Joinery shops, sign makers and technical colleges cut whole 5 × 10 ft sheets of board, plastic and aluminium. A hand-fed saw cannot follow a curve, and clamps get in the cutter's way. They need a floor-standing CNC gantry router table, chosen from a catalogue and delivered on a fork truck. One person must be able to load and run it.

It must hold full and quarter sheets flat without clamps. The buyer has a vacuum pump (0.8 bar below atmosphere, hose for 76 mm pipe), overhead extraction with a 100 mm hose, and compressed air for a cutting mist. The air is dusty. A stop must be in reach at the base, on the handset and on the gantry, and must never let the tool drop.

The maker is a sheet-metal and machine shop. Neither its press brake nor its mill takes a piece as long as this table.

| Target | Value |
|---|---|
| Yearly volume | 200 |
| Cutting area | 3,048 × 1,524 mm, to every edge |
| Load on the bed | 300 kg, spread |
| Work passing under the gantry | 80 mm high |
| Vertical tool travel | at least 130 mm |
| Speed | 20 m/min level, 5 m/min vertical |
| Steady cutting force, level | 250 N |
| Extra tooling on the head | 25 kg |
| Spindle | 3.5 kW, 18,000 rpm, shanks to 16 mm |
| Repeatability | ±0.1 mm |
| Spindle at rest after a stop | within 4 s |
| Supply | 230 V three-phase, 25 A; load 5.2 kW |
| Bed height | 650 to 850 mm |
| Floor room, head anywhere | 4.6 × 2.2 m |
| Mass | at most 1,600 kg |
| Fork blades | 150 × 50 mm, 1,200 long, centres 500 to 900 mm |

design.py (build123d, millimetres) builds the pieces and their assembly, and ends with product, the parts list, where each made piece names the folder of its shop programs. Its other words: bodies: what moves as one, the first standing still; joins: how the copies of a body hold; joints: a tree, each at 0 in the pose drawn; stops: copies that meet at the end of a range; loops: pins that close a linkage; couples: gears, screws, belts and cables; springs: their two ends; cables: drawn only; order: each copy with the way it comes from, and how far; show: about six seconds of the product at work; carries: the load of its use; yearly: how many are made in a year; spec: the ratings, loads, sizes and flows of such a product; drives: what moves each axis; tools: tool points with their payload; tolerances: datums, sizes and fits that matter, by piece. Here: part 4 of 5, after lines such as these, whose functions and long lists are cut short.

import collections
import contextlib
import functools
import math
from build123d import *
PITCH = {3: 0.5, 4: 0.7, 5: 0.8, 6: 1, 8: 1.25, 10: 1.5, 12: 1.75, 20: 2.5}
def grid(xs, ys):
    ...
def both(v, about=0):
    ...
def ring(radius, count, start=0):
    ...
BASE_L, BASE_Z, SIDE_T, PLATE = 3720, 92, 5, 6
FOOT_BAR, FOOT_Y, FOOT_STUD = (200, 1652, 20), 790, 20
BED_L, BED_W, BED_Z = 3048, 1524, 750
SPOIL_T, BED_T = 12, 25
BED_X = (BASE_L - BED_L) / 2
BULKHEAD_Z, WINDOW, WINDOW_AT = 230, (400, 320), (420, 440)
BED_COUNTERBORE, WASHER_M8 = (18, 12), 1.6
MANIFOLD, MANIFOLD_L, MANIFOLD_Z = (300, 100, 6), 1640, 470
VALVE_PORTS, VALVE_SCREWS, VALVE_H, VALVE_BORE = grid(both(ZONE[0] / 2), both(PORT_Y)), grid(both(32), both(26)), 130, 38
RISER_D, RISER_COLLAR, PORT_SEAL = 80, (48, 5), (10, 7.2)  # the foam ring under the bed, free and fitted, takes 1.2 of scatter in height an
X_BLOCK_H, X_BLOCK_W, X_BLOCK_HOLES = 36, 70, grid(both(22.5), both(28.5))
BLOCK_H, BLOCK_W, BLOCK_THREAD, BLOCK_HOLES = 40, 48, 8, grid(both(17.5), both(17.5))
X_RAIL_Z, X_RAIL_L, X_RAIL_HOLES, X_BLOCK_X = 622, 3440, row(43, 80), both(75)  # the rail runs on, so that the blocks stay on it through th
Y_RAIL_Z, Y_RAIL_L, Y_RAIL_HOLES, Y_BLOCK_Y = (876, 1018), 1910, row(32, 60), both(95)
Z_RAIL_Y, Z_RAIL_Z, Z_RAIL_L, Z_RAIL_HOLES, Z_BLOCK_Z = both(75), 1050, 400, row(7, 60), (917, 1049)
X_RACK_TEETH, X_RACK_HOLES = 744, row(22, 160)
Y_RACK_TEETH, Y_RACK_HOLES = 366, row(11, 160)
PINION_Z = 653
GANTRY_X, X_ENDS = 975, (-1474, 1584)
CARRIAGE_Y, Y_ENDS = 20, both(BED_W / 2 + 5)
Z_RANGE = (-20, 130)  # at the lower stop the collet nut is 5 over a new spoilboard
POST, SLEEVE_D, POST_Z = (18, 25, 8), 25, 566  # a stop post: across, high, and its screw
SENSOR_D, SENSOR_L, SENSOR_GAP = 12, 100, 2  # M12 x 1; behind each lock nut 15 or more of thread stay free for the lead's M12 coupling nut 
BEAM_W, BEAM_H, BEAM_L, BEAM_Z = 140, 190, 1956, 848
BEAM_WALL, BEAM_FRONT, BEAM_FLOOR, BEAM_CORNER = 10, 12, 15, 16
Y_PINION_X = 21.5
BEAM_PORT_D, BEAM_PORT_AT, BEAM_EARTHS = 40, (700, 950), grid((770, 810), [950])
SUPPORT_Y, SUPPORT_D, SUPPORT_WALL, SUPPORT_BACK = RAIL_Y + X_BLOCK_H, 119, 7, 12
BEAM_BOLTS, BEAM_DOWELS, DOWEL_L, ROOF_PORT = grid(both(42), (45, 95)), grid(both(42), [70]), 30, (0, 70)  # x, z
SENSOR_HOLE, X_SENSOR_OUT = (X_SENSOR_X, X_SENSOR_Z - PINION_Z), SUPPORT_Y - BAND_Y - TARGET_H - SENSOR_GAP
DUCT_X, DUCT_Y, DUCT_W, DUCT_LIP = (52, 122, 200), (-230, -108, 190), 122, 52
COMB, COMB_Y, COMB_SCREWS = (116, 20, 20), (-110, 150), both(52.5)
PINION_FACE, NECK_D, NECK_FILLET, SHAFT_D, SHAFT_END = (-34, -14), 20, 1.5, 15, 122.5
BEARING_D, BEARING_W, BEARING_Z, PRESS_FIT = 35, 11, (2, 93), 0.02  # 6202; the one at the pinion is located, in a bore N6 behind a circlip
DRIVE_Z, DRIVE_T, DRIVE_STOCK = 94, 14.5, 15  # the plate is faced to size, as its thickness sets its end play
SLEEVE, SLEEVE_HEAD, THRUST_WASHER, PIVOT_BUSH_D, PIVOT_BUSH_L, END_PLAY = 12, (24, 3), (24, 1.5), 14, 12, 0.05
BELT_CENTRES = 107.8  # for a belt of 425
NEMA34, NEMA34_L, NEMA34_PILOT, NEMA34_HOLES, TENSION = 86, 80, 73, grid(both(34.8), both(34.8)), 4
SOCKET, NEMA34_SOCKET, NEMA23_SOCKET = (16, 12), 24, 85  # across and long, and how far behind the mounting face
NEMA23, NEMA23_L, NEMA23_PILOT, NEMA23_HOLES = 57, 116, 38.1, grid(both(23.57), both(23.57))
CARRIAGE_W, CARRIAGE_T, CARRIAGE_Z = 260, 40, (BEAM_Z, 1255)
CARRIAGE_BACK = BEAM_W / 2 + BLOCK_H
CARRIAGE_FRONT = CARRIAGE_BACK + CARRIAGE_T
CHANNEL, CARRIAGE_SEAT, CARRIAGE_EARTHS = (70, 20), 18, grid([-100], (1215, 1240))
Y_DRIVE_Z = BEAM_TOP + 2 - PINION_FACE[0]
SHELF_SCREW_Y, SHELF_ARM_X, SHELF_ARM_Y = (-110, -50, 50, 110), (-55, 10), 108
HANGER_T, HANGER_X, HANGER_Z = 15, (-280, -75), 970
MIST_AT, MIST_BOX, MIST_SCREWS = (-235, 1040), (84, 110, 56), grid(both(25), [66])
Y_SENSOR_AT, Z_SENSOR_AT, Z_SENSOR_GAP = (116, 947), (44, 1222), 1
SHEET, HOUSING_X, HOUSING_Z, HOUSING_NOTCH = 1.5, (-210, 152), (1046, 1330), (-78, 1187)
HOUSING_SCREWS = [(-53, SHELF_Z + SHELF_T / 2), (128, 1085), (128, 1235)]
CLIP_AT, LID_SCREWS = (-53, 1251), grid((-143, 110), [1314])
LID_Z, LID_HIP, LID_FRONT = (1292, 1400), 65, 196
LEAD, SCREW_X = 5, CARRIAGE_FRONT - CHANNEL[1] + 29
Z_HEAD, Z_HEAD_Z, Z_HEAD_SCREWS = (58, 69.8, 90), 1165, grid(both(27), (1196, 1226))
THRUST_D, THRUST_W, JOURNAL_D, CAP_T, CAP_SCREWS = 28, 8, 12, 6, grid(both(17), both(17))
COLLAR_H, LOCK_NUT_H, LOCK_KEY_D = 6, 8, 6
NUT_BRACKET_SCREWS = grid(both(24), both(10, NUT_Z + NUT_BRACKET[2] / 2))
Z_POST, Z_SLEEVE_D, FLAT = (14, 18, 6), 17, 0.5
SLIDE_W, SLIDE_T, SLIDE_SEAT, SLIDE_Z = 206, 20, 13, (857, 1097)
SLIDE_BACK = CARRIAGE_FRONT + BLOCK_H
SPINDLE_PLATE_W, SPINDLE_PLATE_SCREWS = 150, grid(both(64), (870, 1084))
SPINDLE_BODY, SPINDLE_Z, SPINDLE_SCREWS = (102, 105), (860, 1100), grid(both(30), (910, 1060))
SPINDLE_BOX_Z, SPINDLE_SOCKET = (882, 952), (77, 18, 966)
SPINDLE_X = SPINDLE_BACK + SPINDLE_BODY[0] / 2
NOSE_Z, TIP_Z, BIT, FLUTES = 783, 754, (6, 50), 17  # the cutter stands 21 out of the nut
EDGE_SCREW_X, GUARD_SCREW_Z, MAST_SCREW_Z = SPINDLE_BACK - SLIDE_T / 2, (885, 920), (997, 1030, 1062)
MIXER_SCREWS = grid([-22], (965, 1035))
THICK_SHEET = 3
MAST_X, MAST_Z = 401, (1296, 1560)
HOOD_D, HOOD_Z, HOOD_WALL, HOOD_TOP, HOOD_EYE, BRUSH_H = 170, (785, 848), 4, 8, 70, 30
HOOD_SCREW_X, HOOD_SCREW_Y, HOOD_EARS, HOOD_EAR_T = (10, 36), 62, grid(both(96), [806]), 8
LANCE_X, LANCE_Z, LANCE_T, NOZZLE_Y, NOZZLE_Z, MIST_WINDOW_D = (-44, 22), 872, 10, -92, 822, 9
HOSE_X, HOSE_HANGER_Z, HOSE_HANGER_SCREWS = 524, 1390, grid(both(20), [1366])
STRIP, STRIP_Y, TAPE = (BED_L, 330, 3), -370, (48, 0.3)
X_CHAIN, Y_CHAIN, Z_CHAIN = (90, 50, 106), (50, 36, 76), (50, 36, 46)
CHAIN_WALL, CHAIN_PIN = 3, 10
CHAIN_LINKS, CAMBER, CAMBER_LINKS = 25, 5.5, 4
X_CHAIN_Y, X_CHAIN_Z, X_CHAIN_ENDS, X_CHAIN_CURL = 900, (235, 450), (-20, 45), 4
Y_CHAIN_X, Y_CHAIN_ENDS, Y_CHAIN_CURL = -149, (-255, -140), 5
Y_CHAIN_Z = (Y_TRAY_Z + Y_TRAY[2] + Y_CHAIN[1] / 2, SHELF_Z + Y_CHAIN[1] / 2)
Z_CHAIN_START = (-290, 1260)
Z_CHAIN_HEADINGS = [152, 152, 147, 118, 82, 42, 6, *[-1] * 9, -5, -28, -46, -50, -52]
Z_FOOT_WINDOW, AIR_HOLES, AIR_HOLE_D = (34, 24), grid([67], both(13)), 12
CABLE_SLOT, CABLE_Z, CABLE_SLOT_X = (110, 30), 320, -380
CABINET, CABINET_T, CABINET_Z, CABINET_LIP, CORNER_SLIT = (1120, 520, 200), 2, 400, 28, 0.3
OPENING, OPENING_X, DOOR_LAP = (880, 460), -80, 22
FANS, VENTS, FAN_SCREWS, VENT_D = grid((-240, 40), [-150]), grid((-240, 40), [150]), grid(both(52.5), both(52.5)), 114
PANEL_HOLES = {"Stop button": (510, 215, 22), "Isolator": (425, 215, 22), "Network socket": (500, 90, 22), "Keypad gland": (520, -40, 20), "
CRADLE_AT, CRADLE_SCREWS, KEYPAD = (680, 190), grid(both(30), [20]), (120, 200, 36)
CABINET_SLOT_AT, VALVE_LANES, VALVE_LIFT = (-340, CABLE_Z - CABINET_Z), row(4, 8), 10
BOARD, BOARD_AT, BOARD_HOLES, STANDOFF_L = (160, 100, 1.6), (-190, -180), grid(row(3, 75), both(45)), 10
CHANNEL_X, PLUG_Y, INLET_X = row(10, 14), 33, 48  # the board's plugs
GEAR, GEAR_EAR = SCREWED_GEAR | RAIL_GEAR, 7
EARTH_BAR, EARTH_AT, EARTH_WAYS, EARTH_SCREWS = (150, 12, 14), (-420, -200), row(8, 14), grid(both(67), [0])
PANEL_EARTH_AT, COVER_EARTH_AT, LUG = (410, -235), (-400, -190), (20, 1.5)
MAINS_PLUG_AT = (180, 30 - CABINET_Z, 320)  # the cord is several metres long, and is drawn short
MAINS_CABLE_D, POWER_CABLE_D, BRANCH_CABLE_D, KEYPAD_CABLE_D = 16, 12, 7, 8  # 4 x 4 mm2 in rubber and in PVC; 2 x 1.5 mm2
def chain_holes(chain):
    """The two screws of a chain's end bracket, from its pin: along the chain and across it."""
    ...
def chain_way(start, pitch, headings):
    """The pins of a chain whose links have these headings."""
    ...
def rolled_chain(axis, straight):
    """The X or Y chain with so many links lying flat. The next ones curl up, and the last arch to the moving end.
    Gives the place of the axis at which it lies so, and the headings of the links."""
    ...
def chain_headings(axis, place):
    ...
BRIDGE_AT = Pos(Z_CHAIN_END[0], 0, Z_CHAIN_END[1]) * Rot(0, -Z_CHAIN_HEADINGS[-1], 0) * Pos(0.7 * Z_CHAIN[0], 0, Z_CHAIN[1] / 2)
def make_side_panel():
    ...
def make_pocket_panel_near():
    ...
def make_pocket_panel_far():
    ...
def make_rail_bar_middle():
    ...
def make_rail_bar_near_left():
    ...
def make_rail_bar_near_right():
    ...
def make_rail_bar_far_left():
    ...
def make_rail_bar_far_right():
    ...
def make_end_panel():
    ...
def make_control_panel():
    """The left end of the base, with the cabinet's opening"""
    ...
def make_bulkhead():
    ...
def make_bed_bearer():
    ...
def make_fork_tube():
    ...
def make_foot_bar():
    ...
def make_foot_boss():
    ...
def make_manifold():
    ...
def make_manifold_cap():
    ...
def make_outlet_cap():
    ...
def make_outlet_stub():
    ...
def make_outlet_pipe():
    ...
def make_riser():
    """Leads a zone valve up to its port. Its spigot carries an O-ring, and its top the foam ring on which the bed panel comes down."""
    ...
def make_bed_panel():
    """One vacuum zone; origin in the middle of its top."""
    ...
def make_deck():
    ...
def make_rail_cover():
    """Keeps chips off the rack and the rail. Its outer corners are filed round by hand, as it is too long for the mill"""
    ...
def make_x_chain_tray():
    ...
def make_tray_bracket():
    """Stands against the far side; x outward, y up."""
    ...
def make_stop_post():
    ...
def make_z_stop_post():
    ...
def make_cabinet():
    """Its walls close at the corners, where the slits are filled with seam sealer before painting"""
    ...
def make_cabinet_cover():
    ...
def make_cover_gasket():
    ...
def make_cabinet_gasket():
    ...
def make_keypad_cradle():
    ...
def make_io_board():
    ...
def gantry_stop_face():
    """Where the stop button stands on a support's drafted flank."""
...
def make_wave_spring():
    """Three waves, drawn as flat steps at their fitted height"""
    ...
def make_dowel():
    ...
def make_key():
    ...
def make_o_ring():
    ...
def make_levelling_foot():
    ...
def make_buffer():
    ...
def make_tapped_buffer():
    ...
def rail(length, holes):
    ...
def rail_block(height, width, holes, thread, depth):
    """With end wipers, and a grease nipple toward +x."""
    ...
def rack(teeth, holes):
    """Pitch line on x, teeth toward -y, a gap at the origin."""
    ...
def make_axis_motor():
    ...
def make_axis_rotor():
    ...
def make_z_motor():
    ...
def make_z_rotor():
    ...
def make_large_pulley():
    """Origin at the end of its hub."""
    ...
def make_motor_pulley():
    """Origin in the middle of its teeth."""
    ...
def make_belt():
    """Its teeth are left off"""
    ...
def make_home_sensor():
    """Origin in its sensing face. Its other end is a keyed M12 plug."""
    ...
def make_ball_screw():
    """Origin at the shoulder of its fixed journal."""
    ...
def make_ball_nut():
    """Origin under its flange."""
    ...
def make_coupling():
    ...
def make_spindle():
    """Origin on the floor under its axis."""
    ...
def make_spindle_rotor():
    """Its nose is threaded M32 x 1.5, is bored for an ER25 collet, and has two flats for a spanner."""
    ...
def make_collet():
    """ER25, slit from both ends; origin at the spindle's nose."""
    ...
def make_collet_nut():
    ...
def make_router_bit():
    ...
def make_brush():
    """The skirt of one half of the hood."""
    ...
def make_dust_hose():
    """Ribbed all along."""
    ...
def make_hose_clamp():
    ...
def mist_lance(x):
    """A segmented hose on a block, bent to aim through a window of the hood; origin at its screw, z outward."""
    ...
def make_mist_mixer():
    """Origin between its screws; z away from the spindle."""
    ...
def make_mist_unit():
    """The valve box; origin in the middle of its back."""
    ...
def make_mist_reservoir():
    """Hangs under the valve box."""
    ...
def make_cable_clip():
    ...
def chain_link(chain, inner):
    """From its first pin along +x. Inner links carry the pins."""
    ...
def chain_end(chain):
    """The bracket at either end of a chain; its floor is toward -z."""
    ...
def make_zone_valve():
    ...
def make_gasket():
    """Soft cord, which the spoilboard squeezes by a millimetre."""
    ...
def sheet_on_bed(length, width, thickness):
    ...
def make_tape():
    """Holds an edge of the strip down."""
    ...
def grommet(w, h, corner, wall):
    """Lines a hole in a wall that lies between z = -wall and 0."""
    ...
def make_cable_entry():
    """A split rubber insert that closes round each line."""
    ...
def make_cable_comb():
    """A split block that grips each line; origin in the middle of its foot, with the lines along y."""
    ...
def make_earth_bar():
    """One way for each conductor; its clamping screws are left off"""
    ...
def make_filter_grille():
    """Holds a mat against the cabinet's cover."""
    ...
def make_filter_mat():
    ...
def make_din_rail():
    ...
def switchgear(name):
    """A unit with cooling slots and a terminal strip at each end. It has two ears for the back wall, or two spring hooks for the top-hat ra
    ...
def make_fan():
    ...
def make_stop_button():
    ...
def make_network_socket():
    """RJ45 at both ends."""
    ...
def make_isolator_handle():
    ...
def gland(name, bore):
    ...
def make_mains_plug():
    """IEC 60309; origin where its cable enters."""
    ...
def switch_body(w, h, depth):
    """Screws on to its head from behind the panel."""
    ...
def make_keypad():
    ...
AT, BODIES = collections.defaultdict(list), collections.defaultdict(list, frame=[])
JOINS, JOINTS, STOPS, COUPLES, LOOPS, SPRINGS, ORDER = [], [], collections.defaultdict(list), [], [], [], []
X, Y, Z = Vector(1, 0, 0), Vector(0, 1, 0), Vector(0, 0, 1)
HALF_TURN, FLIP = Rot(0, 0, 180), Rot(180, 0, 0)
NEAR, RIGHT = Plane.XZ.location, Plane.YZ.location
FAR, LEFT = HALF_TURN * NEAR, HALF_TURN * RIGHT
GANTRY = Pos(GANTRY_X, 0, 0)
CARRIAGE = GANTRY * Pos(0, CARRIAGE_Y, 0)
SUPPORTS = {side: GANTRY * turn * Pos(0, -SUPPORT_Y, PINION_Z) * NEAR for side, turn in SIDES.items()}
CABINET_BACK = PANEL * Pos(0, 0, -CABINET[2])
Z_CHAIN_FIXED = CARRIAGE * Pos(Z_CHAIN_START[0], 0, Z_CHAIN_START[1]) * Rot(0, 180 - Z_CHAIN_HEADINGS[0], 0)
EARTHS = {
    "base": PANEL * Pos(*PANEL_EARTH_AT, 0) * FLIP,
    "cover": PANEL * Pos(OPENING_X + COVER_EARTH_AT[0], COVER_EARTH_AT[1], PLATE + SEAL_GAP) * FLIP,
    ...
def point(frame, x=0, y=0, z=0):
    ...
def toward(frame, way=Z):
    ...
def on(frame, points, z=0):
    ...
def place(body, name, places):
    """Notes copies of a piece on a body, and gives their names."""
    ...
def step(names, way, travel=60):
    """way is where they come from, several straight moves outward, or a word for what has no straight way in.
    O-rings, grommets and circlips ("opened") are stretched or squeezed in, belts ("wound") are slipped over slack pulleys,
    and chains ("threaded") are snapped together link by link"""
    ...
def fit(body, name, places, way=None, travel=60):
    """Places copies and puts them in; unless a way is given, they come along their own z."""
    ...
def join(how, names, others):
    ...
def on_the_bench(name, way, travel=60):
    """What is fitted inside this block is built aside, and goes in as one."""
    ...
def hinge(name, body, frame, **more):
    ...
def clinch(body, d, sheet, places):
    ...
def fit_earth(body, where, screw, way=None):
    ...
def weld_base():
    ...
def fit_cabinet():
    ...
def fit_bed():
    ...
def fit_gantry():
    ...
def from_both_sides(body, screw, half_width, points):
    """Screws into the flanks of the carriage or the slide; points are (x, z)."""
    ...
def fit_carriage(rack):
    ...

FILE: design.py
def fit_housing():
    back, half = CARRIAGE * Pos(HOUSING_X[0], 0, 0) * RIGHT, CARRIAGE_W / 2
    with on_the_bench("housing", Z, 350):
        rear = fit("carriage", "Housing back", back)
        for side, look in ((-1, FAR), (1, NEAR)):
            wall = fit("carriage", "Housing side", CARRIAGE * Pos(0, side * half + SHEET * (side > 0), 0) * NEAR, Y * side)
            join("weld", wall, rear)  # a row of spot welds, not a seam
            clinch("carriage", 5, wall, [CARRIAGE * Pos(x, side * half, z) * look for x, z in LID_SCREWS])
        with on_the_bench("Z chain foot", -X):
            foot, arm = fit("carriage", "Z chain foot", back), Z_CHAIN_FIXED * Pos(0, 0, -Z_CHAIN[1] / 2)
            clinch("carriage", 5, foot, [at * FLIP for at in on(back, z_foot_screws(), -THICK_SHEET)])
            clinch("carriage", 4, foot, [at * FLIP for at in on(arm, chain_holes(Z_CHAIN), -THICK_SHEET)])
            fit("carriage", "Air line grommet", on(arm, AIR_HOLES), "opened")
        fit("carriage", "Button screw M5x10, thread lock", on(back, z_foot_screws(), SHEET))
        fit("carriage", "Housing grommet", on(back, [z_foot_window_at()], SHEET), "opened")
        clip = CARRIAGE * Pos(CLIP_AT[0], -half, CLIP_AT[1]) * FAR
        fit("carriage", "Cable clip", clip)
        fit("carriage", "Button screw M5x12, thread lock", clip * Pos(0, 0, -SHEET) * FLIP)
    from_both_sides("carriage", "Button screw M5x10, thread lock", half + SHEET, HOUSING_SCREWS)
    fit("carriage", "Housing lid", CARRIAGE * Pos(0, 0, LID_Z[1]) * FLIP, Z, 120)
    from_both_sides("carriage", "Button screw M5x10, thread lock", half + 2 * SHEET + 0.3, LID_SCREWS)

def fit_slide():
    plate, axis = CARRIAGE * Pos(SLIDE_BACK, 0, 0) * RIGHT, CARRIAGE * Pos(SPINDLE_X, 0, 0)
    flank = SPINDLE_PLATE_W / 2 + THICK_SHEET
    fit("slide", "Z plate", plate)
    fit("slide", "Cap screw M6x20", on(plate, block_screws(Z_RAIL_Y, Z_BLOCK_Z), SLIDE_SEAT))
    fit("slide", "Cap screw M6x25", on(plate, NUT_BRACKET_SCREWS, SLIDE_SEAT))
    with on_the_bench("spindle head", X, 100):
        fit("slide", "Spindle plate", plate * Pos(0, 0, SLIDE_T))
        fit_earth("slide", "slide", "Button screw M5x12, thread lock")
        motor = step(place("slide", "Spindle", [axis]) + place("spindle", "Spindle rotor", [axis]), X)
        fit("slide", "Cap screw M8x25", [at * FLIP for at in on(plate, SPINDLE_SCREWS, SLIDE_T + 9)])
        nose = axis * Pos(0, 0, NOSE_Z)
        collet = fit("spindle", "Collet", nose, -Z)
        join("clamp", fit("spindle", "Router bit", axis * Pos(0, 0, TIP_Z), -Z, 80), collet)  # the nut closes it by a taper, not by a screw across a slit
        fit("spindle", "Collet nut", nose, -Z, 80)
        face = axis * Pos(SPINDLE_BODY[0] / 2, 0, 0) * RIGHT
        fit("slide", "Mist mixer", face * Pos(MIXER_SCREWS[0][0], sum(z for _, z in MIXER_SCREWS) / 2, 0))
        fit("slide", "Cap screw M4x12", on(face, MIXER_SCREWS, 4))
        hood_screws = grid(HOOD_SCREW_X, both(HOOD_SCREW_Y))
        with on_the_bench("hood", -Z, 230):
            hood = fit("slide", "Hood front", axis)
            join("press", fit("slide", "Insert M5", on(axis, hood_screws, HOOD_Z[1])), hood)  # these inserts are set hot
            join("press", fit("slide", "Insert M4", on(axis * LEFT, HOOD_EARS)), hood)
            join("glue", fit("slide", "Brush", axis, -Z), hood)
            lances = on(axis * Pos(0, -flank, 0) * NEAR, grid(LANCE_X, [LANCE_Z]))
            with on_the_bench("near guard", Z):
                clinch("slide", 4, fit("slide", "Guard near", axis * Pos(0, -flank, 0) * FAR), [at * Pos(0, 0, -THICK_SHEET) * FLIP for at in lances])
            fit("slide", "Guard far", axis * Pos(0, flank, 0) * NEAR, Z)
            fit("slide", "Button screw M5x10, thread lock", on(axis, hood_screws, HOOD_Z[1] + THICK_SHEET))
        from_both_sides("slide", "Button screw M5x12, thread lock", flank, grid([EDGE_SCREW_X], GUARD_SCREW_Z))
        for name, at in zip(("Mist lance rear", "Mist lance front"), lances):
            fit("slide", name, at)
        fit("slide", "Cap screw M4x16", [at * Pos(0, 0, LANCE_T) for at in lances])
        with on_the_bench("rear of the hood", -Z, 120):
            rear = fit("slide", "Hood rear", axis)
            join("glue", fit("slide", "Brush", axis * HALF_TURN, -Z), rear)
        fit("slide", "Thumb screw", on(axis * LEFT, HOOD_EARS, HOOD_EAR_T))
    fit("slide", "Cap screw M8x35", on(plate, SPINDLE_PLATE_SCREWS, 2 * SLIDE_T))
    with on_the_bench("mast", Z, 300):
        front = CARRIAGE * Pos(MAST_X, 0, 0) * LEFT
        mast = fit("slide", "Hose mast", front)
        clinch("slide", 5, mast, on(front, HOSE_HANGER_SCREWS, THICK_SHEET))
        fit("slide", "Hose hanger", CARRIAGE * Pos(HOSE_X, 0, HOSE_HANGER_Z), X)
        fit("slide", "Button screw M5x10, thread lock", [at * FLIP for at in on(front, HOSE_HANGER_SCREWS, -THICK_SHEET)])
        fit("slide", "Mast bridge", CARRIAGE * BRIDGE_AT, -X, 150)
        from_both_sides("slide", "Button screw M5x12, thread lock", flank, bridge_screws())
    from_both_sides("slide", "Button screw M5x12, thread lock", flank, grid([EDGE_SCREW_X], MAST_SCREW_Z))
    clamp = fit("slide", "Hose clamp", axis * duct_mouth().offset(12).location)
    hose = fit("slide", "Dust hose", CARRIAGE, "threaded")
    join("press", hose, hood)  # it is pushed on to the spigot by hand, and the clip holds it
    join("clamp", hose, clamp)
    hinge("spindle", "slide", axis * Pos(0, 0, SPINDLE_Z[0]) * FLIP)  # clockwise from above
    return [{"joint": "spindle", "by": motor, "rated": 1.85, "peak": 2.75, "speed": 18000 * 6}]


def bends(headings, first):
    return [b - a for a, b in zip([first, *headings], headings)]


def lay_chain(axis, chain, frame, headings, bodies, ends, curl):
    """An energy chain in the xz plane of a frame at its fixed pin; each pin lets it bend between the angles of curl.
    Gives the way through it for a cable that lies so far to one side.
    The stop faces that set these angles, and the combs that grip the cables at its ends, are left off"""
    pins = [frame * Pos(u, 0, w) for u, w in chain_way((0, 0), chain[0], headings)]
    for body, end in zip(bodies, (pins[0] * ends[0], pins[-1] * ends[1])):
        outward = lambda lift: (toward(end, Z * lift), Y * 200) if axis == "X" else (toward(end, Z * 12), toward(end, X * -100), Z * 400)
        fit(body, f"{axis} chain end", end, outward(45))
        fit(body, "Button screw M4x8, thread lock", on(end, chain_holes(chain), CHAIN_WALL - chain[1] / 2), outward(60))
    names, owners = [], [bodies[0]]
    for k, (pin, heading, bend) in enumerate(zip(pins, headings, bends(headings, headings[0]))):
        body = f"{axis} link {k + 1}"
        names += place(body, f"{axis} chain {'outer' if k % 2 else 'inner'} link", [pin * Rot(0, -heading, 0)])
        limits = curl if k or axis == "Z" else (0, curl[1])
        hinge(body, owners[-1], pin * NEAR, range=[round(limit - bend, 2) for limit in limits], limp=True)
        owners.append(body)
    step(names, "threaded")
    LOOPS.append({"between": [owners[-1], bodies[1]], "at": point(pins[-1]), "axis": toward(frame, -Y)})
    return lambda lane: [(owner, point(pin, y=lane)) for owner, pin in zip(owners, pins)]


JOINTS += [
    {"name": "X", "type": "slide", "on": "frame", "moves": "gantry", "at": [GANTRY_X, 0, X_RAIL_Z], "axis": [1, 0, 0], "range": [x - GANTRY_X for x in X_ENDS]},
    {"name": "Y", "type": "slide", "on": "gantry", "moves": "carriage", "at": point(CARRIAGE, BEAM_W / 2, 0, sum(Y_RAIL_Z) / 2), "axis": [0, 1, 0],
     "range": [y - CARRIAGE_Y for y in Y_ENDS]},
    {"name": "Z", "type": "slide", "on": "carriage", "moves": "slide", "at": point(CARRIAGE, CARRIAGE_FRONT, 0, sum(Z_BLOCK_Z) / 2), "axis": [0, 0, 1], "range": list(Z_RANGE)},
]
weld_base()
fit_cabinet()
fit_bed()
DRIVES, Y_RACK = fit_gantry()
DRIVES += fit_carriage(Y_RACK)
DRIVES += fit_slide()
X_WAY = lay_chain("X", X_CHAIN, Pos(X_CHAIN_ENDS[0], X_CHAIN_Y, X_CHAIN_Z[0]), chain_headings("X", 0), ("frame", "gantry"), (HALF_TURN, Rot(0, 180, 0)), (-3, 52))
Y_WAY = lay_chain("Y", Y_CHAIN, GANTRY * Pos(Y_CHAIN_X, Y_CHAIN_ENDS[0], Y_CHAIN_Z[0]) * Rot(0, 0, -90), chain_headings("Y", 0), ("gantry", "carriage"),
                  (HALF_TURN, HALF_TURN), (-3, 42))
fit_housing()
Z_WAY = lay_chain("Z", Z_CHAIN, CARRIAGE * Pos(Z_CHAIN_START[0], 0, Z_CHAIN_START[1]), Z_CHAIN_HEADINGS, ("carriage", "slide"),
                  (Rot(0, 180 - Z_CHAIN_HEADINGS[0], 0), Rot(0, -Z_CHAIN_HEADINGS[-1], 0) * FLIP), (-42, 3))


# Cables and air lines; each is drawn as one sheath, whatever its cores. A way is a list of corners, each with the body that carries the run up to it.

CABLES = []
LINES = {"far X motor": 8, "near X motor": 8, "far X sensor": 4.5, "near X sensor": 4.5, "stop": 4.5, "mist valve": 4.5, "air": 6,
         "spindle": 11, "Z motor": 9, "Y motor": 8, "Y sensor": 4.5, "Z sensor": 4.5, "earth": 4}
Z_LANES = {"air": both(12), "spindle": -2.5, "earth": 6}
FINISHES = collections.defaultdict(lambda: "black rubber", air="#e6d3a8 plastic", earth="#7fae3a plastic")


def run(body, frame, *corners):
    return [(body, point(frame, *corner)) for corner in corners]


def cable(d, way, finish="black rubber"):
    """Rounds the corners of a way."""
    through, bend = [], 4.5 * d
    for k, ((_, a), (body, b)) in enumerate(zip(way, way[1:])):
        a, b = Vector(a), Vector(b)
        length, heading = (b - a).length, (b - a).normalized()
        first, last = 0 if k == 0 else bend, length if k == len(way) - 2 else length - bend
        spots = (first, last) if last - first > 20 else (0,) if k == 0 else (length,) if k == len(way) - 2 else (length / 2,)
        through += [[body, [round(v, 1) for v in a + heading * s], [round(v, 3) for v in heading]] for s in spots]
    CABLES.append({"d": d, "finish": finish, "through": through})


def lanes(names):
    """Where lines lie side by side, from the middle of their chain."""
    widths = [LINES[name] + 0.9 for name in names]
    return {name: sum(widths[:k]) + widths[k] / 2 - sum(widths) / 2 for k, name in enumerate(names)}


def terminal(name, end=-1, copy=0, aside=0):
    """The terminal strip at the lower or upper end of a unit in the cabinet."""
    (_, h, d), places = GEAR[name]
    return places[copy][0] + aside, places[copy][1] + end * (h / 2 - 4), d - 12


def board_terminal(x, y=PLUG_Y):
    return BOARD_AT[0] + x, BOARD_AT[1] + y, STANDOFF_L + 9


def at_lug(body, where, *onward):
    """The start of a way from an earth lug's barrel."""
    return run(body, EARTHS[where], (LUG[0], 0, 2.5), (LUG[0] + 25, 0, 2.5), *onward)


def earth_way(k):
    return EARTH_AT[0] + EARTH_WAYS[k], EARTH_AT[1], EARTH_BAR[2]


def out_of_cabinet(start, lane, lift=0):
    x, y = CABINET_SLOT_AT[0] - lane, CABINET_SLOT_AT[1] + lift
    return run("frame", CABINET_BACK, start, (*start[:2], start[2] + 45), (start[0] - 30, y - 15, start[2] + 45), (x, y, start[2] + 45))


def wire_cabinet():
    def wire(d, a, b, height=170, finish="black rubber"):
        cable(d, run("frame", CABINET_BACK, a, (*a[:2], height), (*b[:2], height), b), finish)

    def behind(name, depth, aside=0):
        x, y, _ = PANEL_HOLES[name]
        return (x + aside, y, CABINET[2] - depth), (x + aside, y, CABINET[2] - depth - 40)

    def from_earth_bar(k, height, *onward):
        return run("frame", CABINET_BACK, earth_way(k), (*earth_way(k)[:2], height), *onward)

    (mains_x, mains_y, _), (keypad_x, keypad_y, _), isolator = PANEL_HOLES["Mains gland"], PANEL_HOLES["Keypad gland"], behind("Isolator", 70, 12)[0]
    cable(MAINS_CABLE_D, run("frame", CABINET_BACK, MAINS_PLUG_AT, (mains_x, *MAINS_PLUG_AT[1:]), (mains_x, mains_y, MAINS_PLUG_AT[2]), (mains_x, mains_y, 50),
                  (*isolator[:2], 50), isolator))
    to_plug = [[body, at, [-v for v in heading]] for body, at, heading in reversed(CABLES[-1]["through"]) if at[0] < -BASE_L / 2]
    low = EARTH_AT[1] - 35
    cable(4, from_earth_bar(1, 150, (-300, low, 150), (330, low, 150), (mains_x, mains_y, 150), (mains_x, mains_y, CABINET[2])), FINISHES["earth"])
    CABLES[-1]["through"] += to_plug  # the earth core runs on in the mains cable's sheath
    cable(4, from_earth_bar(2, 142, (-300, low, 142), (PANEL_EARTH_AT[0] + 70, low, 142)) + at_lug("frame", "base")[::-1], FINISHES["earth"])
    cable(4, from_earth_bar(0, 120) + at_lug("frame", "cover", (LUG[0] + 50, 40, 60))[::-1], FINISHES["earth"])
    for k, (name, aside, height) in enumerate((("Motor supply", -20, 135), ("Inverter", -50, 160), ("Mains filter", -24, 155), ("Control supply", 14, 135)), 4):
        wire(4, earth_way(k), terminal(name, aside=aside), height, FINISHES["earth"])
    breaker, relay, network = terminal("Breaker", 1), terminal("Safety relay", 1), terminal("Motion controller", 1, aside=42)
    cable(POWER_CABLE_D, run("frame", CABINET_BACK, behind("Isolator", 70, -12)[0], (isolator[0] - 24, isolator[1], 75), (breaker[0], 20, 125), (*breaker[:2], 125), breaker))
    cable(5, run("frame", CABINET_BACK, *behind("Stop button", 45), (470, 140, 115), (200, -20, 160), (*relay[:2], 160), relay))
    cable(6, run("frame", CABINET_BACK, *behind("Network socket", 10), (*network[:2], 150), network))
    wire(POWER_CABLE_D, terminal("Breaker"), terminal("Mains filter"))
    wire(POWER_CABLE_D, terminal("Mains filter", 1), terminal("Contactor", 1))
    wire(POWER_CABLE_D, terminal("Mains filter", 1, aside=18), terminal("Branch fuses", 1, aside=18), 150)
    wire(POWER_CABLE_D, terminal("Contactor"), terminal("Inverter", aside=25))
    wire(POWER_CABLE_D, terminal("Contactor", aside=13), terminal("Branch fuses", 1, aside=-18), 165)
    wire(BRANCH_CABLE_D, terminal("Branch fuses", aside=18), terminal("Control supply"), 160)
    wire(BRANCH_CABLE_D, terminal("Branch fuses", aside=-18), terminal("Contactor", 1, 1), 125)
    wire(BRANCH_CABLE_D, terminal("Contactor", copy=1), terminal("Motor supply"))
    wire(BRANCH_CABLE_D, terminal("Inverter", 1, aside=40), terminal("Braking resistor", 1))
    wire(4, terminal("Motion controller", aside=45), terminal("Safety relay", 1, aside=6), 145)  # the keypad's stop and reset contacts
    for k in range(2):  # a contactor's coil, and its mirror contact
        wire(5, terminal("Safety relay", aside=8 * k), terminal("Contactor", copy=k, aside=-13), 148 - 8 * k)
    wire(6, terminal("Safety relay", 1, aside=-15), terminal("Inverter", aside=42))  # quick stop, and both channels of safe torque off
    wire(4, terminal("Control supply", aside=-12), terminal("Terminal block", 1))
    wire(4, terminal("Terminal block"), terminal("Safety relay", aside=15))
    wire(4, terminal("Terminal block", aside=-20), board_terminal(INLET_X, -PLUG_Y), 90)
    wire(4, terminal("Terminal block", 1, aside=20), terminal("Motion controller", aside=-40), 135)
    wire(6, terminal("Motion controller", aside=-20), board_terminal(0, -PLUG_Y), 140)
    wire(4, terminal("Motion controller"), terminal("Inverter", aside=55))
    wire(4, board_terminal(CHANNEL_X[-1]), terminal("Safety relay", aside=-8), 150)
    wire(4, terminal("Safety relay", 1, aside=-6), terminal("Stepper drive", copy=3, aside=12), 150)  # through the drive's brake relay into the Z motor's cable
    for k in range(4):
        wire(5, terminal("Motor supply", 1, aside=20), terminal("Stepper drive", 1, k, -10), 165)
        wire(4, terminal("Motion controller", 1, aside=12 * k - 18), terminal("Stepper drive", 1, k, 10), 150)
    for k, (x, y) in enumerate(FANS):
        fan, start = (OPENING_X + x + 60, y - 40, CABINET[2] - 6), terminal("Terminal block", 1, aside=10 * k - 30)
        cable(3, run("frame", CABINET_BACK, start, (*start[:2], 150), (fan[0] + 40, fan[1], 150), (fan[0] + 40, *fan[1:]), fan))
    keypad, port = (CRADLE_AT[0] - KEYPAD[0] / 2, CRADLE_AT[1] - 70, CABINET[2] + 30), terminal("Motion controller", aside=30)
    cable(KEYPAD_CABLE_D, run("frame", CABINET_BACK, keypad, (keypad[0] - 70, *keypad[1:]), (keypad_x + 80, keypad_y, 310), (keypad_x, keypad_y, 310),
                 (keypad_x, keypad_y, 100), (*port[:2], 100), port))  # a coiled lead that stretches to 6 m, drawn short
    for k, ((x, y), lane) in enumerate(zip(VALVE_PORTS, VALVE_LANES)):
        coil, side = (BED_X + x + 92, y, MANIFOLD_Z + MANIFOLD[1] / 2 + 60), -CABINET_SLOT_AT[0] + lane
        cable(LINES["mist valve"], out_of_cabinet(board_terminal(CHANNEL_X[5 + k]), lane, VALVE_LIFT)
              + run("frame", Pos(), (coil[0] + 40, side, CABLE_Z + VALVE_LIFT), (coil[0] + 40, side, coil[2]), (coil[0] + 40, y, coil[2]), coil))


def down_to_stop_button(side, x, height):
    """From inside the beam through a support's roof to its stop button's contacts."""
    support, z = SUPPORTS[side], ROOF_PORT[1] - 13
    contacts = support * gantry_stop_face().location * Pos(20, x, -SUPPORT_WALL - 30)
    return run("gantry", support, (x, height - PINION_Z, z), (x, 161, z)) + run("gantry", contacts, (42, 0, 0), (0, 0, 0))


def wire_axes():
    x_lanes, y_lanes, drives = lanes(list(LINES)), lanes(list(LINES)[5:]), ("far X motor", "near X motor", "Y motor", "Z motor")
    from_board, riser_x = ("far X sensor", "near X sensor", "Y sensor", "Z sensor", "mist valve"), COMB[2] / 2 - DUCT_X[2] - THICK_SHEET
    top, (mist_x, mist_z), mist_y = Y_CHAIN_Z[1], MIST_AT, SHELF_ARM_Y - HANGER_T / 2 - MIST_BOX[2] / 2
    (sensor_y, sensor_z), window_z, clip = Y_SENSOR_AT, z_foot_window_at()[1], (11 - CARRIAGE_W / 2, CLIP_AT[1] + 20)
    socket_out, y_socket_z, z_socket_z = BELT_CENTRES + NEMA34 / 2 + SOCKET[1], Y_DRIVE_Z + DRIVE_Z - NEMA34_SOCKET, Z_HEAD_Z + Z_HEAD[2] + NEMA23_SOCKET
    sensor_end, spindle_box = CARRIAGE_BACK - BLOCK_H + 8 + SENSOR_L, (SPINDLE_X + SPINDLE_SOCKET[0], SPINDLE_SOCKET[1])
    through_window = lambda name: [(-150, Z_LANES[name], window_z), (-226, Z_LANES[name], window_z)]
    in_carriage = {
        "mist valve": [(-20, top), (mist_x - 20, mist_y, top), (mist_x - 20, mist_y, mist_z + MIST_BOX[1] / 2)],
        "air": [(-10, top), (mist_x + 5, mist_y, top), (mist_x + 5, mist_y, mist_z + MIST_BOX[1] / 2)],
        "spindle": [(-85, top), *through_window("spindle")],
        "Z motor": [(-70, top), (-150, -70, 1225), (-125, *clip), (20, *clip), (50, 0, z_socket_z), (SCREW_X - NEMA23 / 2 - SOCKET[1], 0, z_socket_z)],
        "Y motor": [(-85, top), (-195, -50, y_socket_z), (-195, 0, y_socket_z), (Y_PINION_X - socket_out, 0, y_socket_z)],
        "Y sensor": [(-80, top), (-125, -70, 1240), (80, sensor_y, 1275), (160, sensor_y, 1275), (160, sensor_y, sensor_z + 70), (sensor_end + 32, sensor_y, sensor_z + 40),
                     (sensor_end + 32, sensor_y, sensor_z), (sensor_end, sensor_y, sensor_z)],
        "Z sensor": [(-80, top), (-120, -70, Z_SENSOR_AT[1]), (40, *Z_SENSOR_AT), (SLIDE_BACK - Z_SENSOR_GAP - SENSOR_L, *Z_SENSOR_AT)],
        "earth": [(-80, top), (-115, -60, CARRIAGE_EARTHS[0][1]), (60, -55, CARRIAGE_EARTHS[0][1])],
    }
    for k, (name, d) in enumerate(LINES.items()):
        lane = x_lanes[name]
        inside, outside = -CABINET_SLOT_AT[0] + lane, X_CHAIN_Y + lane
        if name == "air":  # from the shop's supply
            way = run("frame", Pos(), (-1950, inside, 3), (-1500, inside, 3), (-1350, inside, CABLE_Z))
        elif name == "spindle":
            x, y, z = terminal("Inverter", aside=-25)
            way = run("frame", CABINET_BACK, (x, y, z), (x, y, 170), (CABINET_SLOT_AT[0] - lane, CABINET_SLOT_AT[1], 170))
        else:
            way = out_of_cabinet(terminal("Stepper drive", copy=drives.index(name)) if name in drives else earth_way(3) if name == "earth"
                                 else terminal("Safety relay", 1, aside=14) if name == "stop" else board_terminal(CHANNEL_X[from_board.index(name)]), lane)
        way += run("frame", Pos(), (CABLE_SLOT_X - lane, inside, CABLE_Z), (CABLE_SLOT_X - lane, outside, CABLE_Z), (-250, outside, CABLE_Z), (-150, outside, X_CHAIN_Z[0]))
        way += X_WAY(lane) + run("gantry", GANTRY, (riser_x, outside, X_CHAIN_Z[1]), (riser_x, outside, Y_CHAIN_Z[0]))
        if name in in_carriage:
            x, (first, *rest) = Y_CHAIN_X + y_lanes[name], in_carriage[name]
            if name == "earth":  # it stops at the beam's first stud, and goes on from the second
                cable(d, way + at_lug("gantry", "beam in")[::-1], FINISHES[name])
                way = at_lug("gantry", "beam out")
            way += run("gantry", GANTRY, (x, 730, Y_CHAIN_Z[0])) + Y_WAY(y_lanes[name]) + run("carriage", CARRIAGE, (x, *first), *rest)
            if name == "earth":
                cable(d, way + at_lug("carriage", "carriage in")[::-1], FINISHES[name])
                way = at_lug("carriage", "carriage out") + run("carriage", CARRIAGE, (60, -55, CARRIAGE_EARTHS[1][1]), *through_window(name))
                way += Z_WAY(Z_LANES[name]) + run("slide", CARRIAGE, (345, Z_LANES[name], 1247), (250, 40, 1150)) + at_lug("slide", "slide")[::-1]
            if name == "spindle":
                way += Z_WAY(Z_LANES[name]) + run("slide", CARRIAGE, (345, Z_LANES[name], 1247), (*spindle_box, 1130), (*spindle_box, SPINDLE_SOCKET[2]))
        else:
            side, (a, b) = "near" if "near" in name else "far", ring(10, 5, 45)[k]
            support, hand, port = SUPPORTS[side], 1 if side == "near" else -1, (BEAM_PORT_AT[0] + a, BEAM_PORT_AT[1] + b)
            x = {"motor": 0, "sensor": -13, "stop": 6}[name.split()[-1]]
            way += run("gantry", GANTRY, (-135, *port), (hand * x, *port))
            if name == "stop":  # the two buttons lie in series
                way += down_to_stop_button("far", x, port[1])
                cable(d, down_to_stop_button("far", -x, BEAM_Z + 50)[::-1] + down_to_stop_button("near", x, BEAM_Z + 50))
            elif "motor" in name:
                way += run("gantry", support, (x, port[1] - PINION_Z, ROOF_PORT[1]), (x, socket_out, ROOF_PORT[1]))
            else:
                way += run("gantry", support, (x, port[1] - PINION_Z, ROOF_PORT[1]), (x, 161, 70), (-54, 161, 70), (-54, -45, 70), (-56, -62, 105),
                           (*SENSOR_HOLE, 105), (*SENSOR_HOLE, SENSOR_L - X_SENSOR_OUT))
        cable(d, way, FINISHES[name])
    mixer = (SPINDLE_X + SPINDLE_BODY[0] / 2 + 21, MIXER_SCREWS[0][0] - 23)
    for side, (x, y), lance, lane in zip((-1, 1), AIR_HOLES, LANCE_X, Z_LANES["air"]):
        loop = run("carriage", CARRIAGE, (mist_x - MIST_BOX[0] / 2, mist_y, mist_z + 15 + 12 * side), (-385, 55, 1035 + 12 * side), (-490 + 18 * side, 35, 1020 + 8 * side),
                   (-440 + 18 * side, 20, 1110), (-300, y, 1150)) + run("carriage", Z_CHAIN_FIXED, (x, y, -60), (x, y, 12))
        x = mixer[0] + 7 * side
        cable(6, loop + Z_WAY(lane) + run("slide", CARRIAGE, (340, lane, 1253), (x, mixer[1], 1130), (x, mixer[1], MIXER_SCREWS[1][1] + 17)), FINISHES["air"])
        tip = (SPINDLE_X + lance, -SPINDLE_PLATE_W / 2 - THICK_SHEET - 12)
        cable(4, run("slide", CARRIAGE, (x, mixer[1], MIXER_SCREWS[0][1] - 8), (x, mixer[1], 925), (x, -100, 925), (tip[0] + 30, -98, 985), (*tip, 985), (*tip, LANCE_Z + 71)))


wire_cabinet()
wire_axes()


def copies(name, piece):
    return [at * piece for at in AT[name]]


if __name__ == "__main__":
    assembly = Compound(children=[
        *copies("Foot bar", make_foot_bar()),  # Foot bar
        *copies("Pocket panel near", make_pocket_panel_near()),  # Pocket panel near
        *copies("Side panel", make_side_panel()),  # Side panel
        *copies("Pocket panel far", make_pocket_panel_far()),  # Pocket panel far
        *copies("Fork tube", make_fork_tube()),  # Fork tube
        *copies("Bulkhead", make_bulkhead()),  # Bulkhead
        *copies("Rail bar near left", make_rail_bar_near_left()),  # Rail bar near left
        *copies("Rail bar middle", make_rail_bar_middle()),  # Rail bar middle
        *copies("Rail bar near right", make_rail_bar_near_right()),  # Rail bar near right
        *copies("Rail bar far left", make_rail_bar_far_left()),  # Rail bar far left
        *copies("Rail bar far right", make_rail_bar_far_right()),  # Rail bar far right
        *copies("Manifold", make_manifold()),  # Manifold
        *copies("Manifold cap", make_manifold_cap()),  # Manifold cap
        *copies("Outlet cap", make_outlet_cap()),  # Outlet cap
        *copies("Outlet stub", make_outlet_stub()),  # Outlet stub
        *copies("Outlet pipe", make_outlet_pipe()),  # Outlet pipe
        *copies("Control panel", make_control_panel()),  # Control panel
        *copies("End panel", make_end_panel()),  # End panel
        *copies("Bed bearer", make_bed_bearer()),  # Bed bearer
        *copies("Foot boss", make_foot_boss()),  # Foot boss
        *copies("Tray bracket", make_tray_bracket()),  # Tray bracket
        *copies("X chain tray", make_x_chain_tray()),  # X chain tray
        *copies("Levelling foot", make_levelling_foot()),  # Levelling foot
        *copies("Jam nut", nut(FOOT_STUD, 30, 10)),  # Jam nut
        *copies("Stop button", make_stop_button()),  # Stop button
        *copies("Stop contact block", switch_body(40, 32, 45)),  # Stop contact block
        *copies("Isolator handle", make_isolator_handle()),  # Isolator handle
        *copies("Isolator", switch_body(60, 60, 70)),  # Isolator
        *copies("Network socket", make_network_socket()),  # Network socket
        *copies("Network socket nut", nut(22, 28, 6)),  # Network socket nut
        *copies("Keypad gland", gland("Keypad gland", KEYPAD_CABLE_D)),  # Keypad gland
        *copies("Keypad gland nut", nut(20, 26, 6)),  # Keypad gland nut
        *copies("Mains gland", gland("Mains gland", MAINS_CABLE_D)),  # Mains gland
        *copies("Mains gland nut", nut(25, 32, 6)),  # Mains gland nut
        *copies("Earth lug", make_earth_lug()),  # Earth lug
        *copies("Flange nut", make_flange_nut()),  # Flange nut
        *copies("Cabinet gasket", make_cabinet_gasket()),  # Cabinet gasket
        *copies("Cabinet", make_cabinet()),  # Cabinet
        *copies("Clinch nut M4", clinch_nut(4, 7.9)),  # Clinch nut M4
        *copies("Clinch nut M5", clinch_nut(5, 8.7)),  # Clinch nut M5
        *copies("Standoff", bush(3, 4.2, 0, STANDOFF_L)),  # Standoff
        *copies("I-O board", make_io_board()),  # I-O board
        *copies("Earth bar", make_earth_bar()),  # Earth bar
        *copies("DIN rail", make_din_rail()),  # DIN rail
        *copies("Inverter", switchgear("Inverter")),  # Inverter
        *copies("Motor supply", switchgear("Motor supply")),  # Motor supply
        *copies("Stepper drive", switchgear("Stepper drive")),  # Stepper drive
        *copies("Mains filter", switchgear("Mains filter")),  # Mains filter
        *copies("Motion controller", switchgear("Motion controller")),  # Motion controller
        *copies("Braking resistor", switchgear("Braking resistor")),  # Braking resistor
        *copies("Terminal block", switchgear("Terminal block")),  # Terminal block
        *copies("Safety relay", switchgear("Safety relay")),  # Safety relay
        *copies("Control supply", switchgear("Control supply")),  # Control supply
        *copies("Contactor", switchgear("Contactor")),  # Contactor
        *copies("Branch fuses", switchgear("Branch fuses")),  # Branch fuses
        *copies("Breaker", switchgear("Breaker")),  # Breaker
        *copies("Cable entry", make_cable_entry()),  # Cable entry
        *copies("Cover gasket", make_cover_gasket()),  # Cover gasket
        *copies("Cabinet cover", make_cabinet_cover()),  # Cabinet cover
        *copies("Fan", make_fan()),  # Fan
        *copies("Filter mat", make_filter_mat()),  # Filter mat
        *copies("Filter grille", make_filter_grille()),  # Filter grille
        *copies("Lock nut M4", nut(4, 7, 5)),  # Lock nut M4
        *copies("Keypad cradle", make_keypad_cradle()),  # Keypad cradle
        *copies("Keypad", make_keypad()),  # Keypad
        *copies("Mains plug", make_mains_plug()),  # Mains plug
        *copies("Window grommet", grommet(*WINDOW, 60, PLATE)),  # Window grommet
        *copies("Side grommet", grommet(*CABLE_SLOT, 8, SIDE_T)),  # Side grommet
        *copies("O-ring", make_o_ring()),  # O-ring
        *copies("Zone valve", make_zone_valve()),  # Zone valve
        *copies("Riser", make_riser()),  # Riser
        *copies("Port seal", bush(RISER_COLLAR[0], RISER_D, 0, PORT_SEAL[0])),  # Port seal
        *copies("Bed panel", make_bed_panel()),  # Bed panel
        *copies("Sealing washer", bush(8.4, 16, 0, WASHER_M8)),  # Sealing washer
        *copies("Gasket", make_gasket()),  # Gasket
        *copies("Spoilboard", sheet_on_bed(BED_L, BED_W, SPOIL_T)),  # Spoilboard
        *copies("Plastic strip", sheet_on_bed(*STRIP)),  # Plastic strip
        *copies("Tape", make_tape()),  # Tape
        *copies("Deck", make_deck()),  # Deck
        *copies("X rail", rail(X_RAIL_L, X_RAIL_HOLES)),  # X rail
        *copies("X rack", rack(X_RACK_TEETH, X_RACK_HOLES)),  # X rack
        *copies("Rail cover", make_rail_cover()),  # Rail cover
        *copies("X block", rail_block(X_BLOCK_H, X_BLOCK_W, X_BLOCK_HOLES, 8, 14)),  # X block
        *copies("Stop post", make_stop_post()),  # Stop post
        *copies("Stop sleeve", bush(POST[0] - 0.5, SLEEVE_D, 0, POST[1])),  # Stop sleeve
        *copies("Gantry support", make_gantry_support()),  # Gantry support
        *copies("Buffer angle", make_buffer_angle()),  # Buffer angle
        *copies("Tapped buffer", make_tapped_buffer()),  # Tapped buffer
        *copies("Home sensor", make_home_sensor()),  # Home sensor
        *copies("Thin nut M12x1", nut(12, 18, 6)),  # Thin nut M12x1
        *copies("X chain bracket", make_x_chain_bracket()),  # X chain bracket
        *copies("Cable duct", make_cable_duct()),  # Cable duct
        *copies("Cable comb", make_cable_comb()),  # Cable comb
        *copies("Beam", make_beam()),  # Beam
        *copies("Dowel", make_dowel()),  # Dowel
        *copies("Bearing housing", make_bearing_housing()),  # Bearing housing
        *copies("Pinion bearing outer ring", bush(21.9, BEARING_D, 0, BEARING_W)),  # Pinion bearing outer ring
        *copies("Pinion bearing inner ring", bush(SHAFT_D, 21.4, 0, BEARING_W)),  # Pinion bearing inner ring
        *copies("Circlip", make_circlip()),  # Circlip
        *copies("Wave spring", make_wave_spring()),  # Wave spring
        *copies("Pinion shaft", make_pinion_shaft()),  # Pinion shaft
        *copies("Bearing spacer", make_bearing_spacer()),  # Bearing spacer
        *copies("Drive plate", make_drive_plate()),  # Drive plate
        *copies("Shim", bush(SHAFT_D + 0.1, 21, 0, 1)),  # Shim
        *copies("Key", make_key()),  # Key
        *copies("Large pulley", make_large_pulley()),  # Large pulley
        *copies("Pulley washer", bush(6.6, 22, 0, 2)),  # Pulley washer
        *copies("Axis motor", make_axis_motor()),  # Axis motor
        *copies("Axis motor rotor", make_axis_rotor()),  # Axis motor rotor
        *copies("Motor pulley", make_motor_pulley()),  # Motor pulley
        *copies("Set screw", make_set_screw()),  # Set screw
        *copies("Washer M5", bush(5.3, 10, 0, 1)),  # Washer M5
        *copies("Belt", make_belt()),  # Belt
        *copies("Pivot bush", bush(SLEEVE, PIVOT_BUSH_D + 0.03, 0, PIVOT_BUSH_L)),  # Pivot bush
        *copies("Thrust washer", bush(SLEEVE + 0.2, THRUST_WASHER[0], 0, THRUST_WASHER[1])),  # Thrust washer
        *copies("Pivot sleeve", make_pivot_sleeve()),  # Pivot sleeve
        *copies("Mesh spring", make_mesh_spring()),  # Mesh spring
        *copies("Spring seat", make_spring_seat()),  # Spring seat
        *copies("Support cover", make_support_cover()),  # Support cover
        *copies("Beam end cover", make_beam_end_cover()),  # Beam end cover

        *copies("Y rail", rail(Y_RAIL_L, Y_RAIL_HOLES)),  # Y rail
        *copies("Slim block", rail_block(BLOCK_H, BLOCK_W, BLOCK_HOLES, 6, BLOCK_THREAD)),  # Slim block
        *copies("Y rack", rack(Y_RACK_TEETH, Y_RACK_HOLES)),  # Y rack
        *copies("Y chain shelf", make_y_chain_shelf()),  # Y chain shelf
        *copies("Beam grommet", grommet(BEAM_PORT_D, BEAM_PORT_D, 0, BEAM_WALL)),  # Beam grommet
        *copies("Carriage plate", make_carriage_plate()),  # Carriage plate
        *copies("Drive shelf", make_drive_shelf()),  # Drive shelf
        *copies("Rear hanger", make_rear_hanger()),  # Rear hanger
        *copies("Buffer", make_buffer()),  # Buffer
        *copies("Y chain bracket", make_y_chain_bracket()),  # Y chain bracket
        *copies("Mist unit", make_mist_unit()),  # Mist unit
        *copies("Mist reservoir", make_mist_reservoir()),  # Mist reservoir
        *copies("Z stop post", make_z_stop_post()),  # Z stop post
        *copies("Z stop sleeve", bush(Z_POST[0] - 0.4, Z_SLEEVE_D, 0, Z_POST[1])),  # Z stop sleeve
        *copies("Z rail", rail(Z_RAIL_L, Z_RAIL_HOLES)),  # Z rail
        *copies("Ball screw", make_ball_screw()),  # Ball screw
        *copies("Ball nut", make_ball_nut()),  # Ball nut
        *copies("Nut bracket", make_nut_bracket()),  # Nut bracket
        *copies("Z drive head", make_z_drive_head()),  # Z drive head
        *copies("Thrust bearing outer ring", bush(19.5, THRUST_D, 0, THRUST_W)),  # Thrust bearing outer ring
        *copies("Thrust bearing inner ring", bush(JOURNAL_D, 18.5, 0, THRUST_W)),  # Thrust bearing inner ring
        *copies("Bearing cap", make_bearing_cap()),  # Bearing cap
        *copies("Collar", bush(JOURNAL_D + 0.05, 18, 0, COLLAR_H)),  # Collar
        *copies("Bearing lock nut", nut(12, 19, LOCK_NUT_H)),  # Bearing lock nut
        *copies("Coupling", make_coupling()),  # Coupling
        *copies("Z motor", make_z_motor()),  # Z motor
        *copies("Z motor rotor", make_z_rotor()),  # Z motor rotor
        *copies("Z plate", make_z_plate()),  # Z plate
        *copies("Spindle plate", make_spindle_plate()),  # Spindle plate
        *copies("Spindle", make_spindle()),  # Spindle
        *copies("Spindle rotor", make_spindle_rotor()),  # Spindle rotor
        *copies("Collet", make_collet()),  # Collet
        *copies("Router bit", make_router_bit()),  # Router bit
        *copies("Collet nut", make_collet_nut()),  # Collet nut
        *copies("Mist mixer", make_mist_mixer()),  # Mist mixer
        *copies("Hood front", make_hood_front()),  # Hood front
        *copies("Insert M5", bush(5, 6, -8, 0)),  # Insert M5
        *copies("Insert M4", bush(4, 5, -8, 0)),  # Insert M4
        *copies("Brush", make_brush()),  # Brush
        *copies("Guard near", make_guard_near()),  # Guard near
        *copies("Guard far", make_guard_far()),  # Guard far
        *copies("Mist lance rear", mist_lance(LANCE_X[0])),  # Mist lance rear
        *copies("Mist lance front", mist_lance(LANCE_X[1])),  # Mist lance front
        *copies("Hood rear", make_hood_rear()),  # Hood rear
        *copies("Thumb screw", make_thumb_screw()),  # Thumb screw
        *copies("Hose mast", make_hose_mast()),  # Hose mast
        *copies("Hose hanger", make_hose_hanger()),  # Hose hanger
        *copies("Mast bridge", make_mast_bridge()),  # Mast bridge
        *copies("Hose clamp", make_hose_clamp()),  # Hose clamp
        *copies("Dust hose", make_dust_hose()),  # Dust hose
        *copies("X chain end", chain_end(X_CHAIN)),  # X chain end
        *copies("X chain inner link", chain_link(X_CHAIN, True)),  # X chain inner link
        *copies("X chain outer link", chain_link(X_CHAIN, False)),  # X chain outer link
        *copies("Y chain end", chain_end(Y_CHAIN)),  # Y chain end
        *copies("Y chain inner link", chain_link(Y_CHAIN, True)),  # Y chain inner link
        *copies("Y chain outer link", chain_link(Y_CHAIN, False)),  # Y chain outer link
        *copies("Housing back", make_housing_back()),  # Housing back
        *copies("Housing side", make_housing_side()),  # Housing side
        *copies("Z chain foot", make_z_chain_foot()),  # Z chain foot
        *copies("Air line grommet", grommet(AIR_HOLE_D, AIR_HOLE_D, 0, THICK_SHEET)),  # Air line grommet
        *copies("Housing grommet", grommet(*Z_FOOT_WINDOW, 5, SHEET + THICK_SHEET)),  # Housing grommet
        *copies("Cable clip", make_cable_clip()),  # Cable clip
        *copies("Housing lid", make_housing_lid()),  # Housing lid
        *copies("Z chain end", chain_end(Z_CHAIN)),  # Z chain end
        *copies("Z chain inner link", chain_link(Z_CHAIN, True)),  # Z chain inner link
        *copies("Z chain outer link", chain_link(Z_CHAIN, False)),  # Z chain outer link
        *copies("Button screw M3x6", button_screw(3, 6)),  # Button screw M3x6
        *copies("Button screw M4x8", button_screw(4, 8)),  # Button screw M4x8
        *copies("Button screw M4x8, thread lock", button_screw(4, 8)),  # Button screw M4x8, thread lock
        *copies("Button screw M5x10, thread lock", button_screw(5, 10)),  # Button screw M5x10, thread lock
        *copies("Button screw M5x12, thread lock", button_screw(5, 12)),  # Button screw M5x12, thread lock
        *copies("Button screw M6x10, thread lock", button_screw(6, 10)),  # Button screw M6x10, thread lock
        *copies("Button screw M6x12, thread lock", button_screw(6, 12)),  # Button screw M6x12, thread lock
        *copies("Button screw M8x16, thread lock", button_screw(8, 16)),  # Button screw M8x16, thread lock
        *copies("Cap screw M4x12", cap_screw(4, 12)),  # Cap screw M4x12
        *copies("Cap screw M4x16", cap_screw(4, 16)),  # Cap screw M4x16
        *copies("Cap screw M4x25", cap_screw(4, 25)),  # Cap screw M4x25
        *copies("Cap screw M4x50", cap_screw(4, 50)),  # Cap screw M4x50
        *copies("Cap screw M5x16", cap_screw(5, 16)),  # Cap screw M5x16
        *copies("Cap screw M5x20", cap_screw(5, 20)),  # Cap screw M5x20
        *copies("Cap screw M5x25", cap_screw(5, 25)),  # Cap screw M5x25
        *copies("Cap screw M5x35", cap_screw(5, 35)),  # Cap screw M5x35
        *copies("Cap screw M6x10", cap_screw(6, 10)),  # Cap screw M6x10
        *copies("Cap screw M6x16", cap_screw(6, 16)),  # Cap screw M6x16
        *copies("Cap screw M6x16, thread sealant", cap_screw(6, 16)),  # Cap screw M6x16, thread sealant
        *copies("Cap screw M6x20", cap_screw(6, 20)),  # Cap screw M6x20
        *copies("Cap screw M6x25", cap_screw(6, 25)),  # Cap screw M6x25
        *copies("Cap screw M6x30", cap_screw(6, 30)),  # Cap screw M6x30
        *copies("Cap screw M6x35, thread lock", cap_screw(6, 35)),  # Cap screw M6x35, thread lock
        *copies("Cap screw M6x60", cap_screw(6, 60)),  # Cap screw M6x60
        *copies("Cap screw M8x20", cap_screw(8, 20)),  # Cap screw M8x20
        *copies("Cap screw M8x25", cap_screw(8, 25)),  # Cap screw M8x25
        *copies("Cap screw M8x30", cap_screw(8, 30)),  # Cap screw M8x30
        *copies("Cap screw M8x35", cap_screw(8, 35)),  # Cap screw M8x35
        *copies("Cap screw M10x30", cap_screw(10, 30)),  # Cap screw M10x30
    ])


def made(material, finish, *names, **more):
    return {name: {"folder": name.lower().replace(" ", "_").replace("-", ""), "material": material, "finish": finish, **more} for name in names}


def bought(what, material, finish, grams=None, **more):
    return {"bought": what, "material": material, "finish": finish, **({"grams": grams} if grams else {}), **more}


def threads(d, ends, male=False, pitch=None):
    return [{"male": male, "d": d, "pitch": pitch or PITCH[d], "from": list(a), "to": list(b)} for a, b in ends]


def threads_down(d, points, top, depth, **more):
    return threads(d, [((x, y, top), (x, y, top - depth)) for x, y in points], **more)


def show_move(start, end, seconds, turns):
    """A straight move of the three axes."""
    shares = {1}
    for axis, a, b in zip("XY", start, end):
        shares |= {(at - a) / (b - a) for at in LINK_PLACES[axis] if min(a, b) + 1 < at < max(a, b) - 1}
    steps = []
    for before, share in zip([0, *sorted(shares)], sorted(shares)):
        move = {name: round(a + (b - a) * share, 2) for name, a, b in zip(("X", "Y", "Z", "spindle"), (*start, turns[0]), (*end, turns[1]))}
        for axis in "XY":
            rolled = zip(bends(chain_headings(axis, move[axis]), 0)[:-CAMBER_LINKS], bends(chain_headings(axis, 0), 0))
            move.update({f"{axis} link {k + 1}": round(a - b, 3) for k, (a, b) in enumerate(rolled)})
        steps.append({"move": move, "seconds": round(seconds * (share - before), 3), "steady": True})
    return steps


LINK_PLACES = {axis: [rolled_chain(axis, k / steps)[0] for k in range(steps * (CHAIN_LINKS - 6))] for axis, steps in (("X", 2), ("Y", 1))}

SKIM = BED_Z + STRIP[2] + 0.5 - TIP_Z
SHOW_WAY = [(0, 0, 0), (0, 0, 80), (-720, -480, 80), (-720, -480, SKIM), (0, -480, SKIM), (0, -300, SKIM), (-540, -300, SKIM), (-540, -300, 80), (0, 0, 80), (0, 0, 0)]
SHOW_SECONDS = (0.5, 1.2, 0.5, 1.2, 0.4, 0.9, 0.5, 0.9, 0.5)

STEEL, ALUMINIUM, SHEET_STEEL = "mild steel S235", "aluminium 6061-T6", "steel DC01"
GREY, DARK_GREY, LIGHT_GREY, BLACK = "#8e9190 paint", "#46484d paint", "#bfc3c6 paint", "black plastic"
SCREW_STANDARDS = {"Cap": "ISO4762", "Button": "ISO7380"}
AXIS_MOTOR = "stepper motor NEMA 34, 86 x 80, 4.5 N m, 5.6 A"
Z_MOTOR = "stepper motor NEMA 23, 57 x 76, 1.9 N m, 4 A, with 24 V power-off brake 2 N m"
SPINDLE = "air-cooled router spindle motor 3.5 kW, 230 V, 18000 rpm, ER25, with thermal switch"
BALL_SCREW, THRUST_BEARING = "ball screw 16 x 5 with flange nut, ends machined", "angular contact bearing 7001, 12 x 28 x 8"
MIST_UNIT = "mist lubricator with air valve 24 V 3 W and reservoir"
FAN_FILTER = "fan filter 120 with snap-on cover and mat G3, IP54"
STOP_BUTTON, ISOLATOR = "emergency stop button 22 with two break contacts, 24 V 6 A", "main switch 3 pole 230 V 32 A with lockable handle"
GEAR_RATINGS = {
    "Inverter": ("inverter 230 V three-phase 4 kW 17 A with brake chopper and safe torque off", 2800),
    "Motor supply": ("power supply 230 V to 68 V 1000 W", 2000),
    "Stepper drive": ("stepper drive 80 V 7 A with alarm output and brake relay", 570),
    "Control supply": ("power supply 230 V to 24 V 120 W", 600),
    "Motion controller": ("motion controller, 4 axes, 24 V, Ethernet", 450),
    "Terminal block": ("terminal block 10 way, 32 A", 200),
    "Safety relay": ("safety relay 24 V, two channels, three instant and three delayed contacts", 350),
    "Braking resistor": ("braking resistor 40 ohm 200 W in aluminium case", 300),
    "Contactor": ("contactor 3 pole 32 A with mirror contact, coil 24 V", 520),
    "Mains filter": ("mains filter three-phase 230 V 30 A", 900),
    "Branch fuses": ("fuse holder 4 way for top-hat rail with fuses 10 x 38, 230 V, two of 10 A and two of 4 A", 250),
    "Breaker": ("circuit breaker 3 pole 230 V C 25 A", 380),
}

product = {
    "name": "CNC gantry router table, 5 x 10 ft",
    "yearly": 200,
    "pieces": {
        **made(STEEL, GREY, "Foot bar", "Foot boss", "Side panel", "Pocket panel near", "Pocket panel far", "Bulkhead",
               "Rail bar near left", "Rail bar middle", "Rail bar near right", "Rail bar far left", "Rail bar far right",
               "Manifold", "Manifold cap", "Outlet cap", "Outlet stub", "Outlet pipe", "Control panel", "End panel", "Bed bearer", "Tray bracket", "X chain tray", "Deck"),
        **made(STEEL, GREY, "Fork tube", inside="blackened steel"),
        **made(SHEET_STEEL, GREY, "Cabinet", "Cabinet cover", "Keypad cradle"),
        **made(SHEET_STEEL, DARK_GREY, "Housing side", "Housing back", "Housing lid"),
        **made(STEEL, DARK_GREY, "Beam end cover", "X chain bracket", "Cable duct", "Buffer angle", "Z chain foot", "Y chain bracket", "Hose hanger"),
        **made("aluminium A356", "#9a9c9e paint", "Gantry support", threads=threads_down(SENSOR_D, [SENSOR_HOLE], SUPPORT_BACK, SUPPORT_BACK, pitch=1)),
        **made("aluminium A356", "#9a9c9e paint", "Support cover"),
        **made(ALUMINIUM, "aluminium", "Carriage plate", threads=threads_down(SENSOR_D, (Y_SENSOR_AT, Z_SENSOR_AT), CARRIAGE_T, CARRIAGE_T, pitch=1)),
        **made(ALUMINIUM, "aluminium", "Beam", "Y chain shelf", "Drive plate", "Bearing housing", "Spring seat", "Drive shelf",
               "Z drive head", "Nut bracket", "Z plate", "Spindle plate", "Mast bridge"),
        **made(ALUMINIUM, DARK_GREY, "Rear hanger"),
        **made("aluminium 6063-T6", "#aeb8c2 paint", "Rail cover"),
        **made("aluminium 5052-H32", LIGHT_GREY, "Hose mast"),
        **made("aluminium 5052-H32", "#e8c51c paint", "Guard near", "Guard far"),
        **made(STEEL, "blackened steel", "Bearing spacer", "Bearing cap", "Stop post", "Z stop post"),
        **made("alloy steel 42CrMo4", "steel", "Pinion shaft"),
        **made("stainless steel 303", "steel", "Pivot sleeve"),
        **made("spring steel", "steel", "Mesh spring"),
        **made("phenolic laminate", "#241f1c plastic", "Bed panel"),
        **made("acetal (POM)", BLACK, "Riser"),
        **made("PETG", "#6f7275 plastic", "Hood rear", "Hood front"),
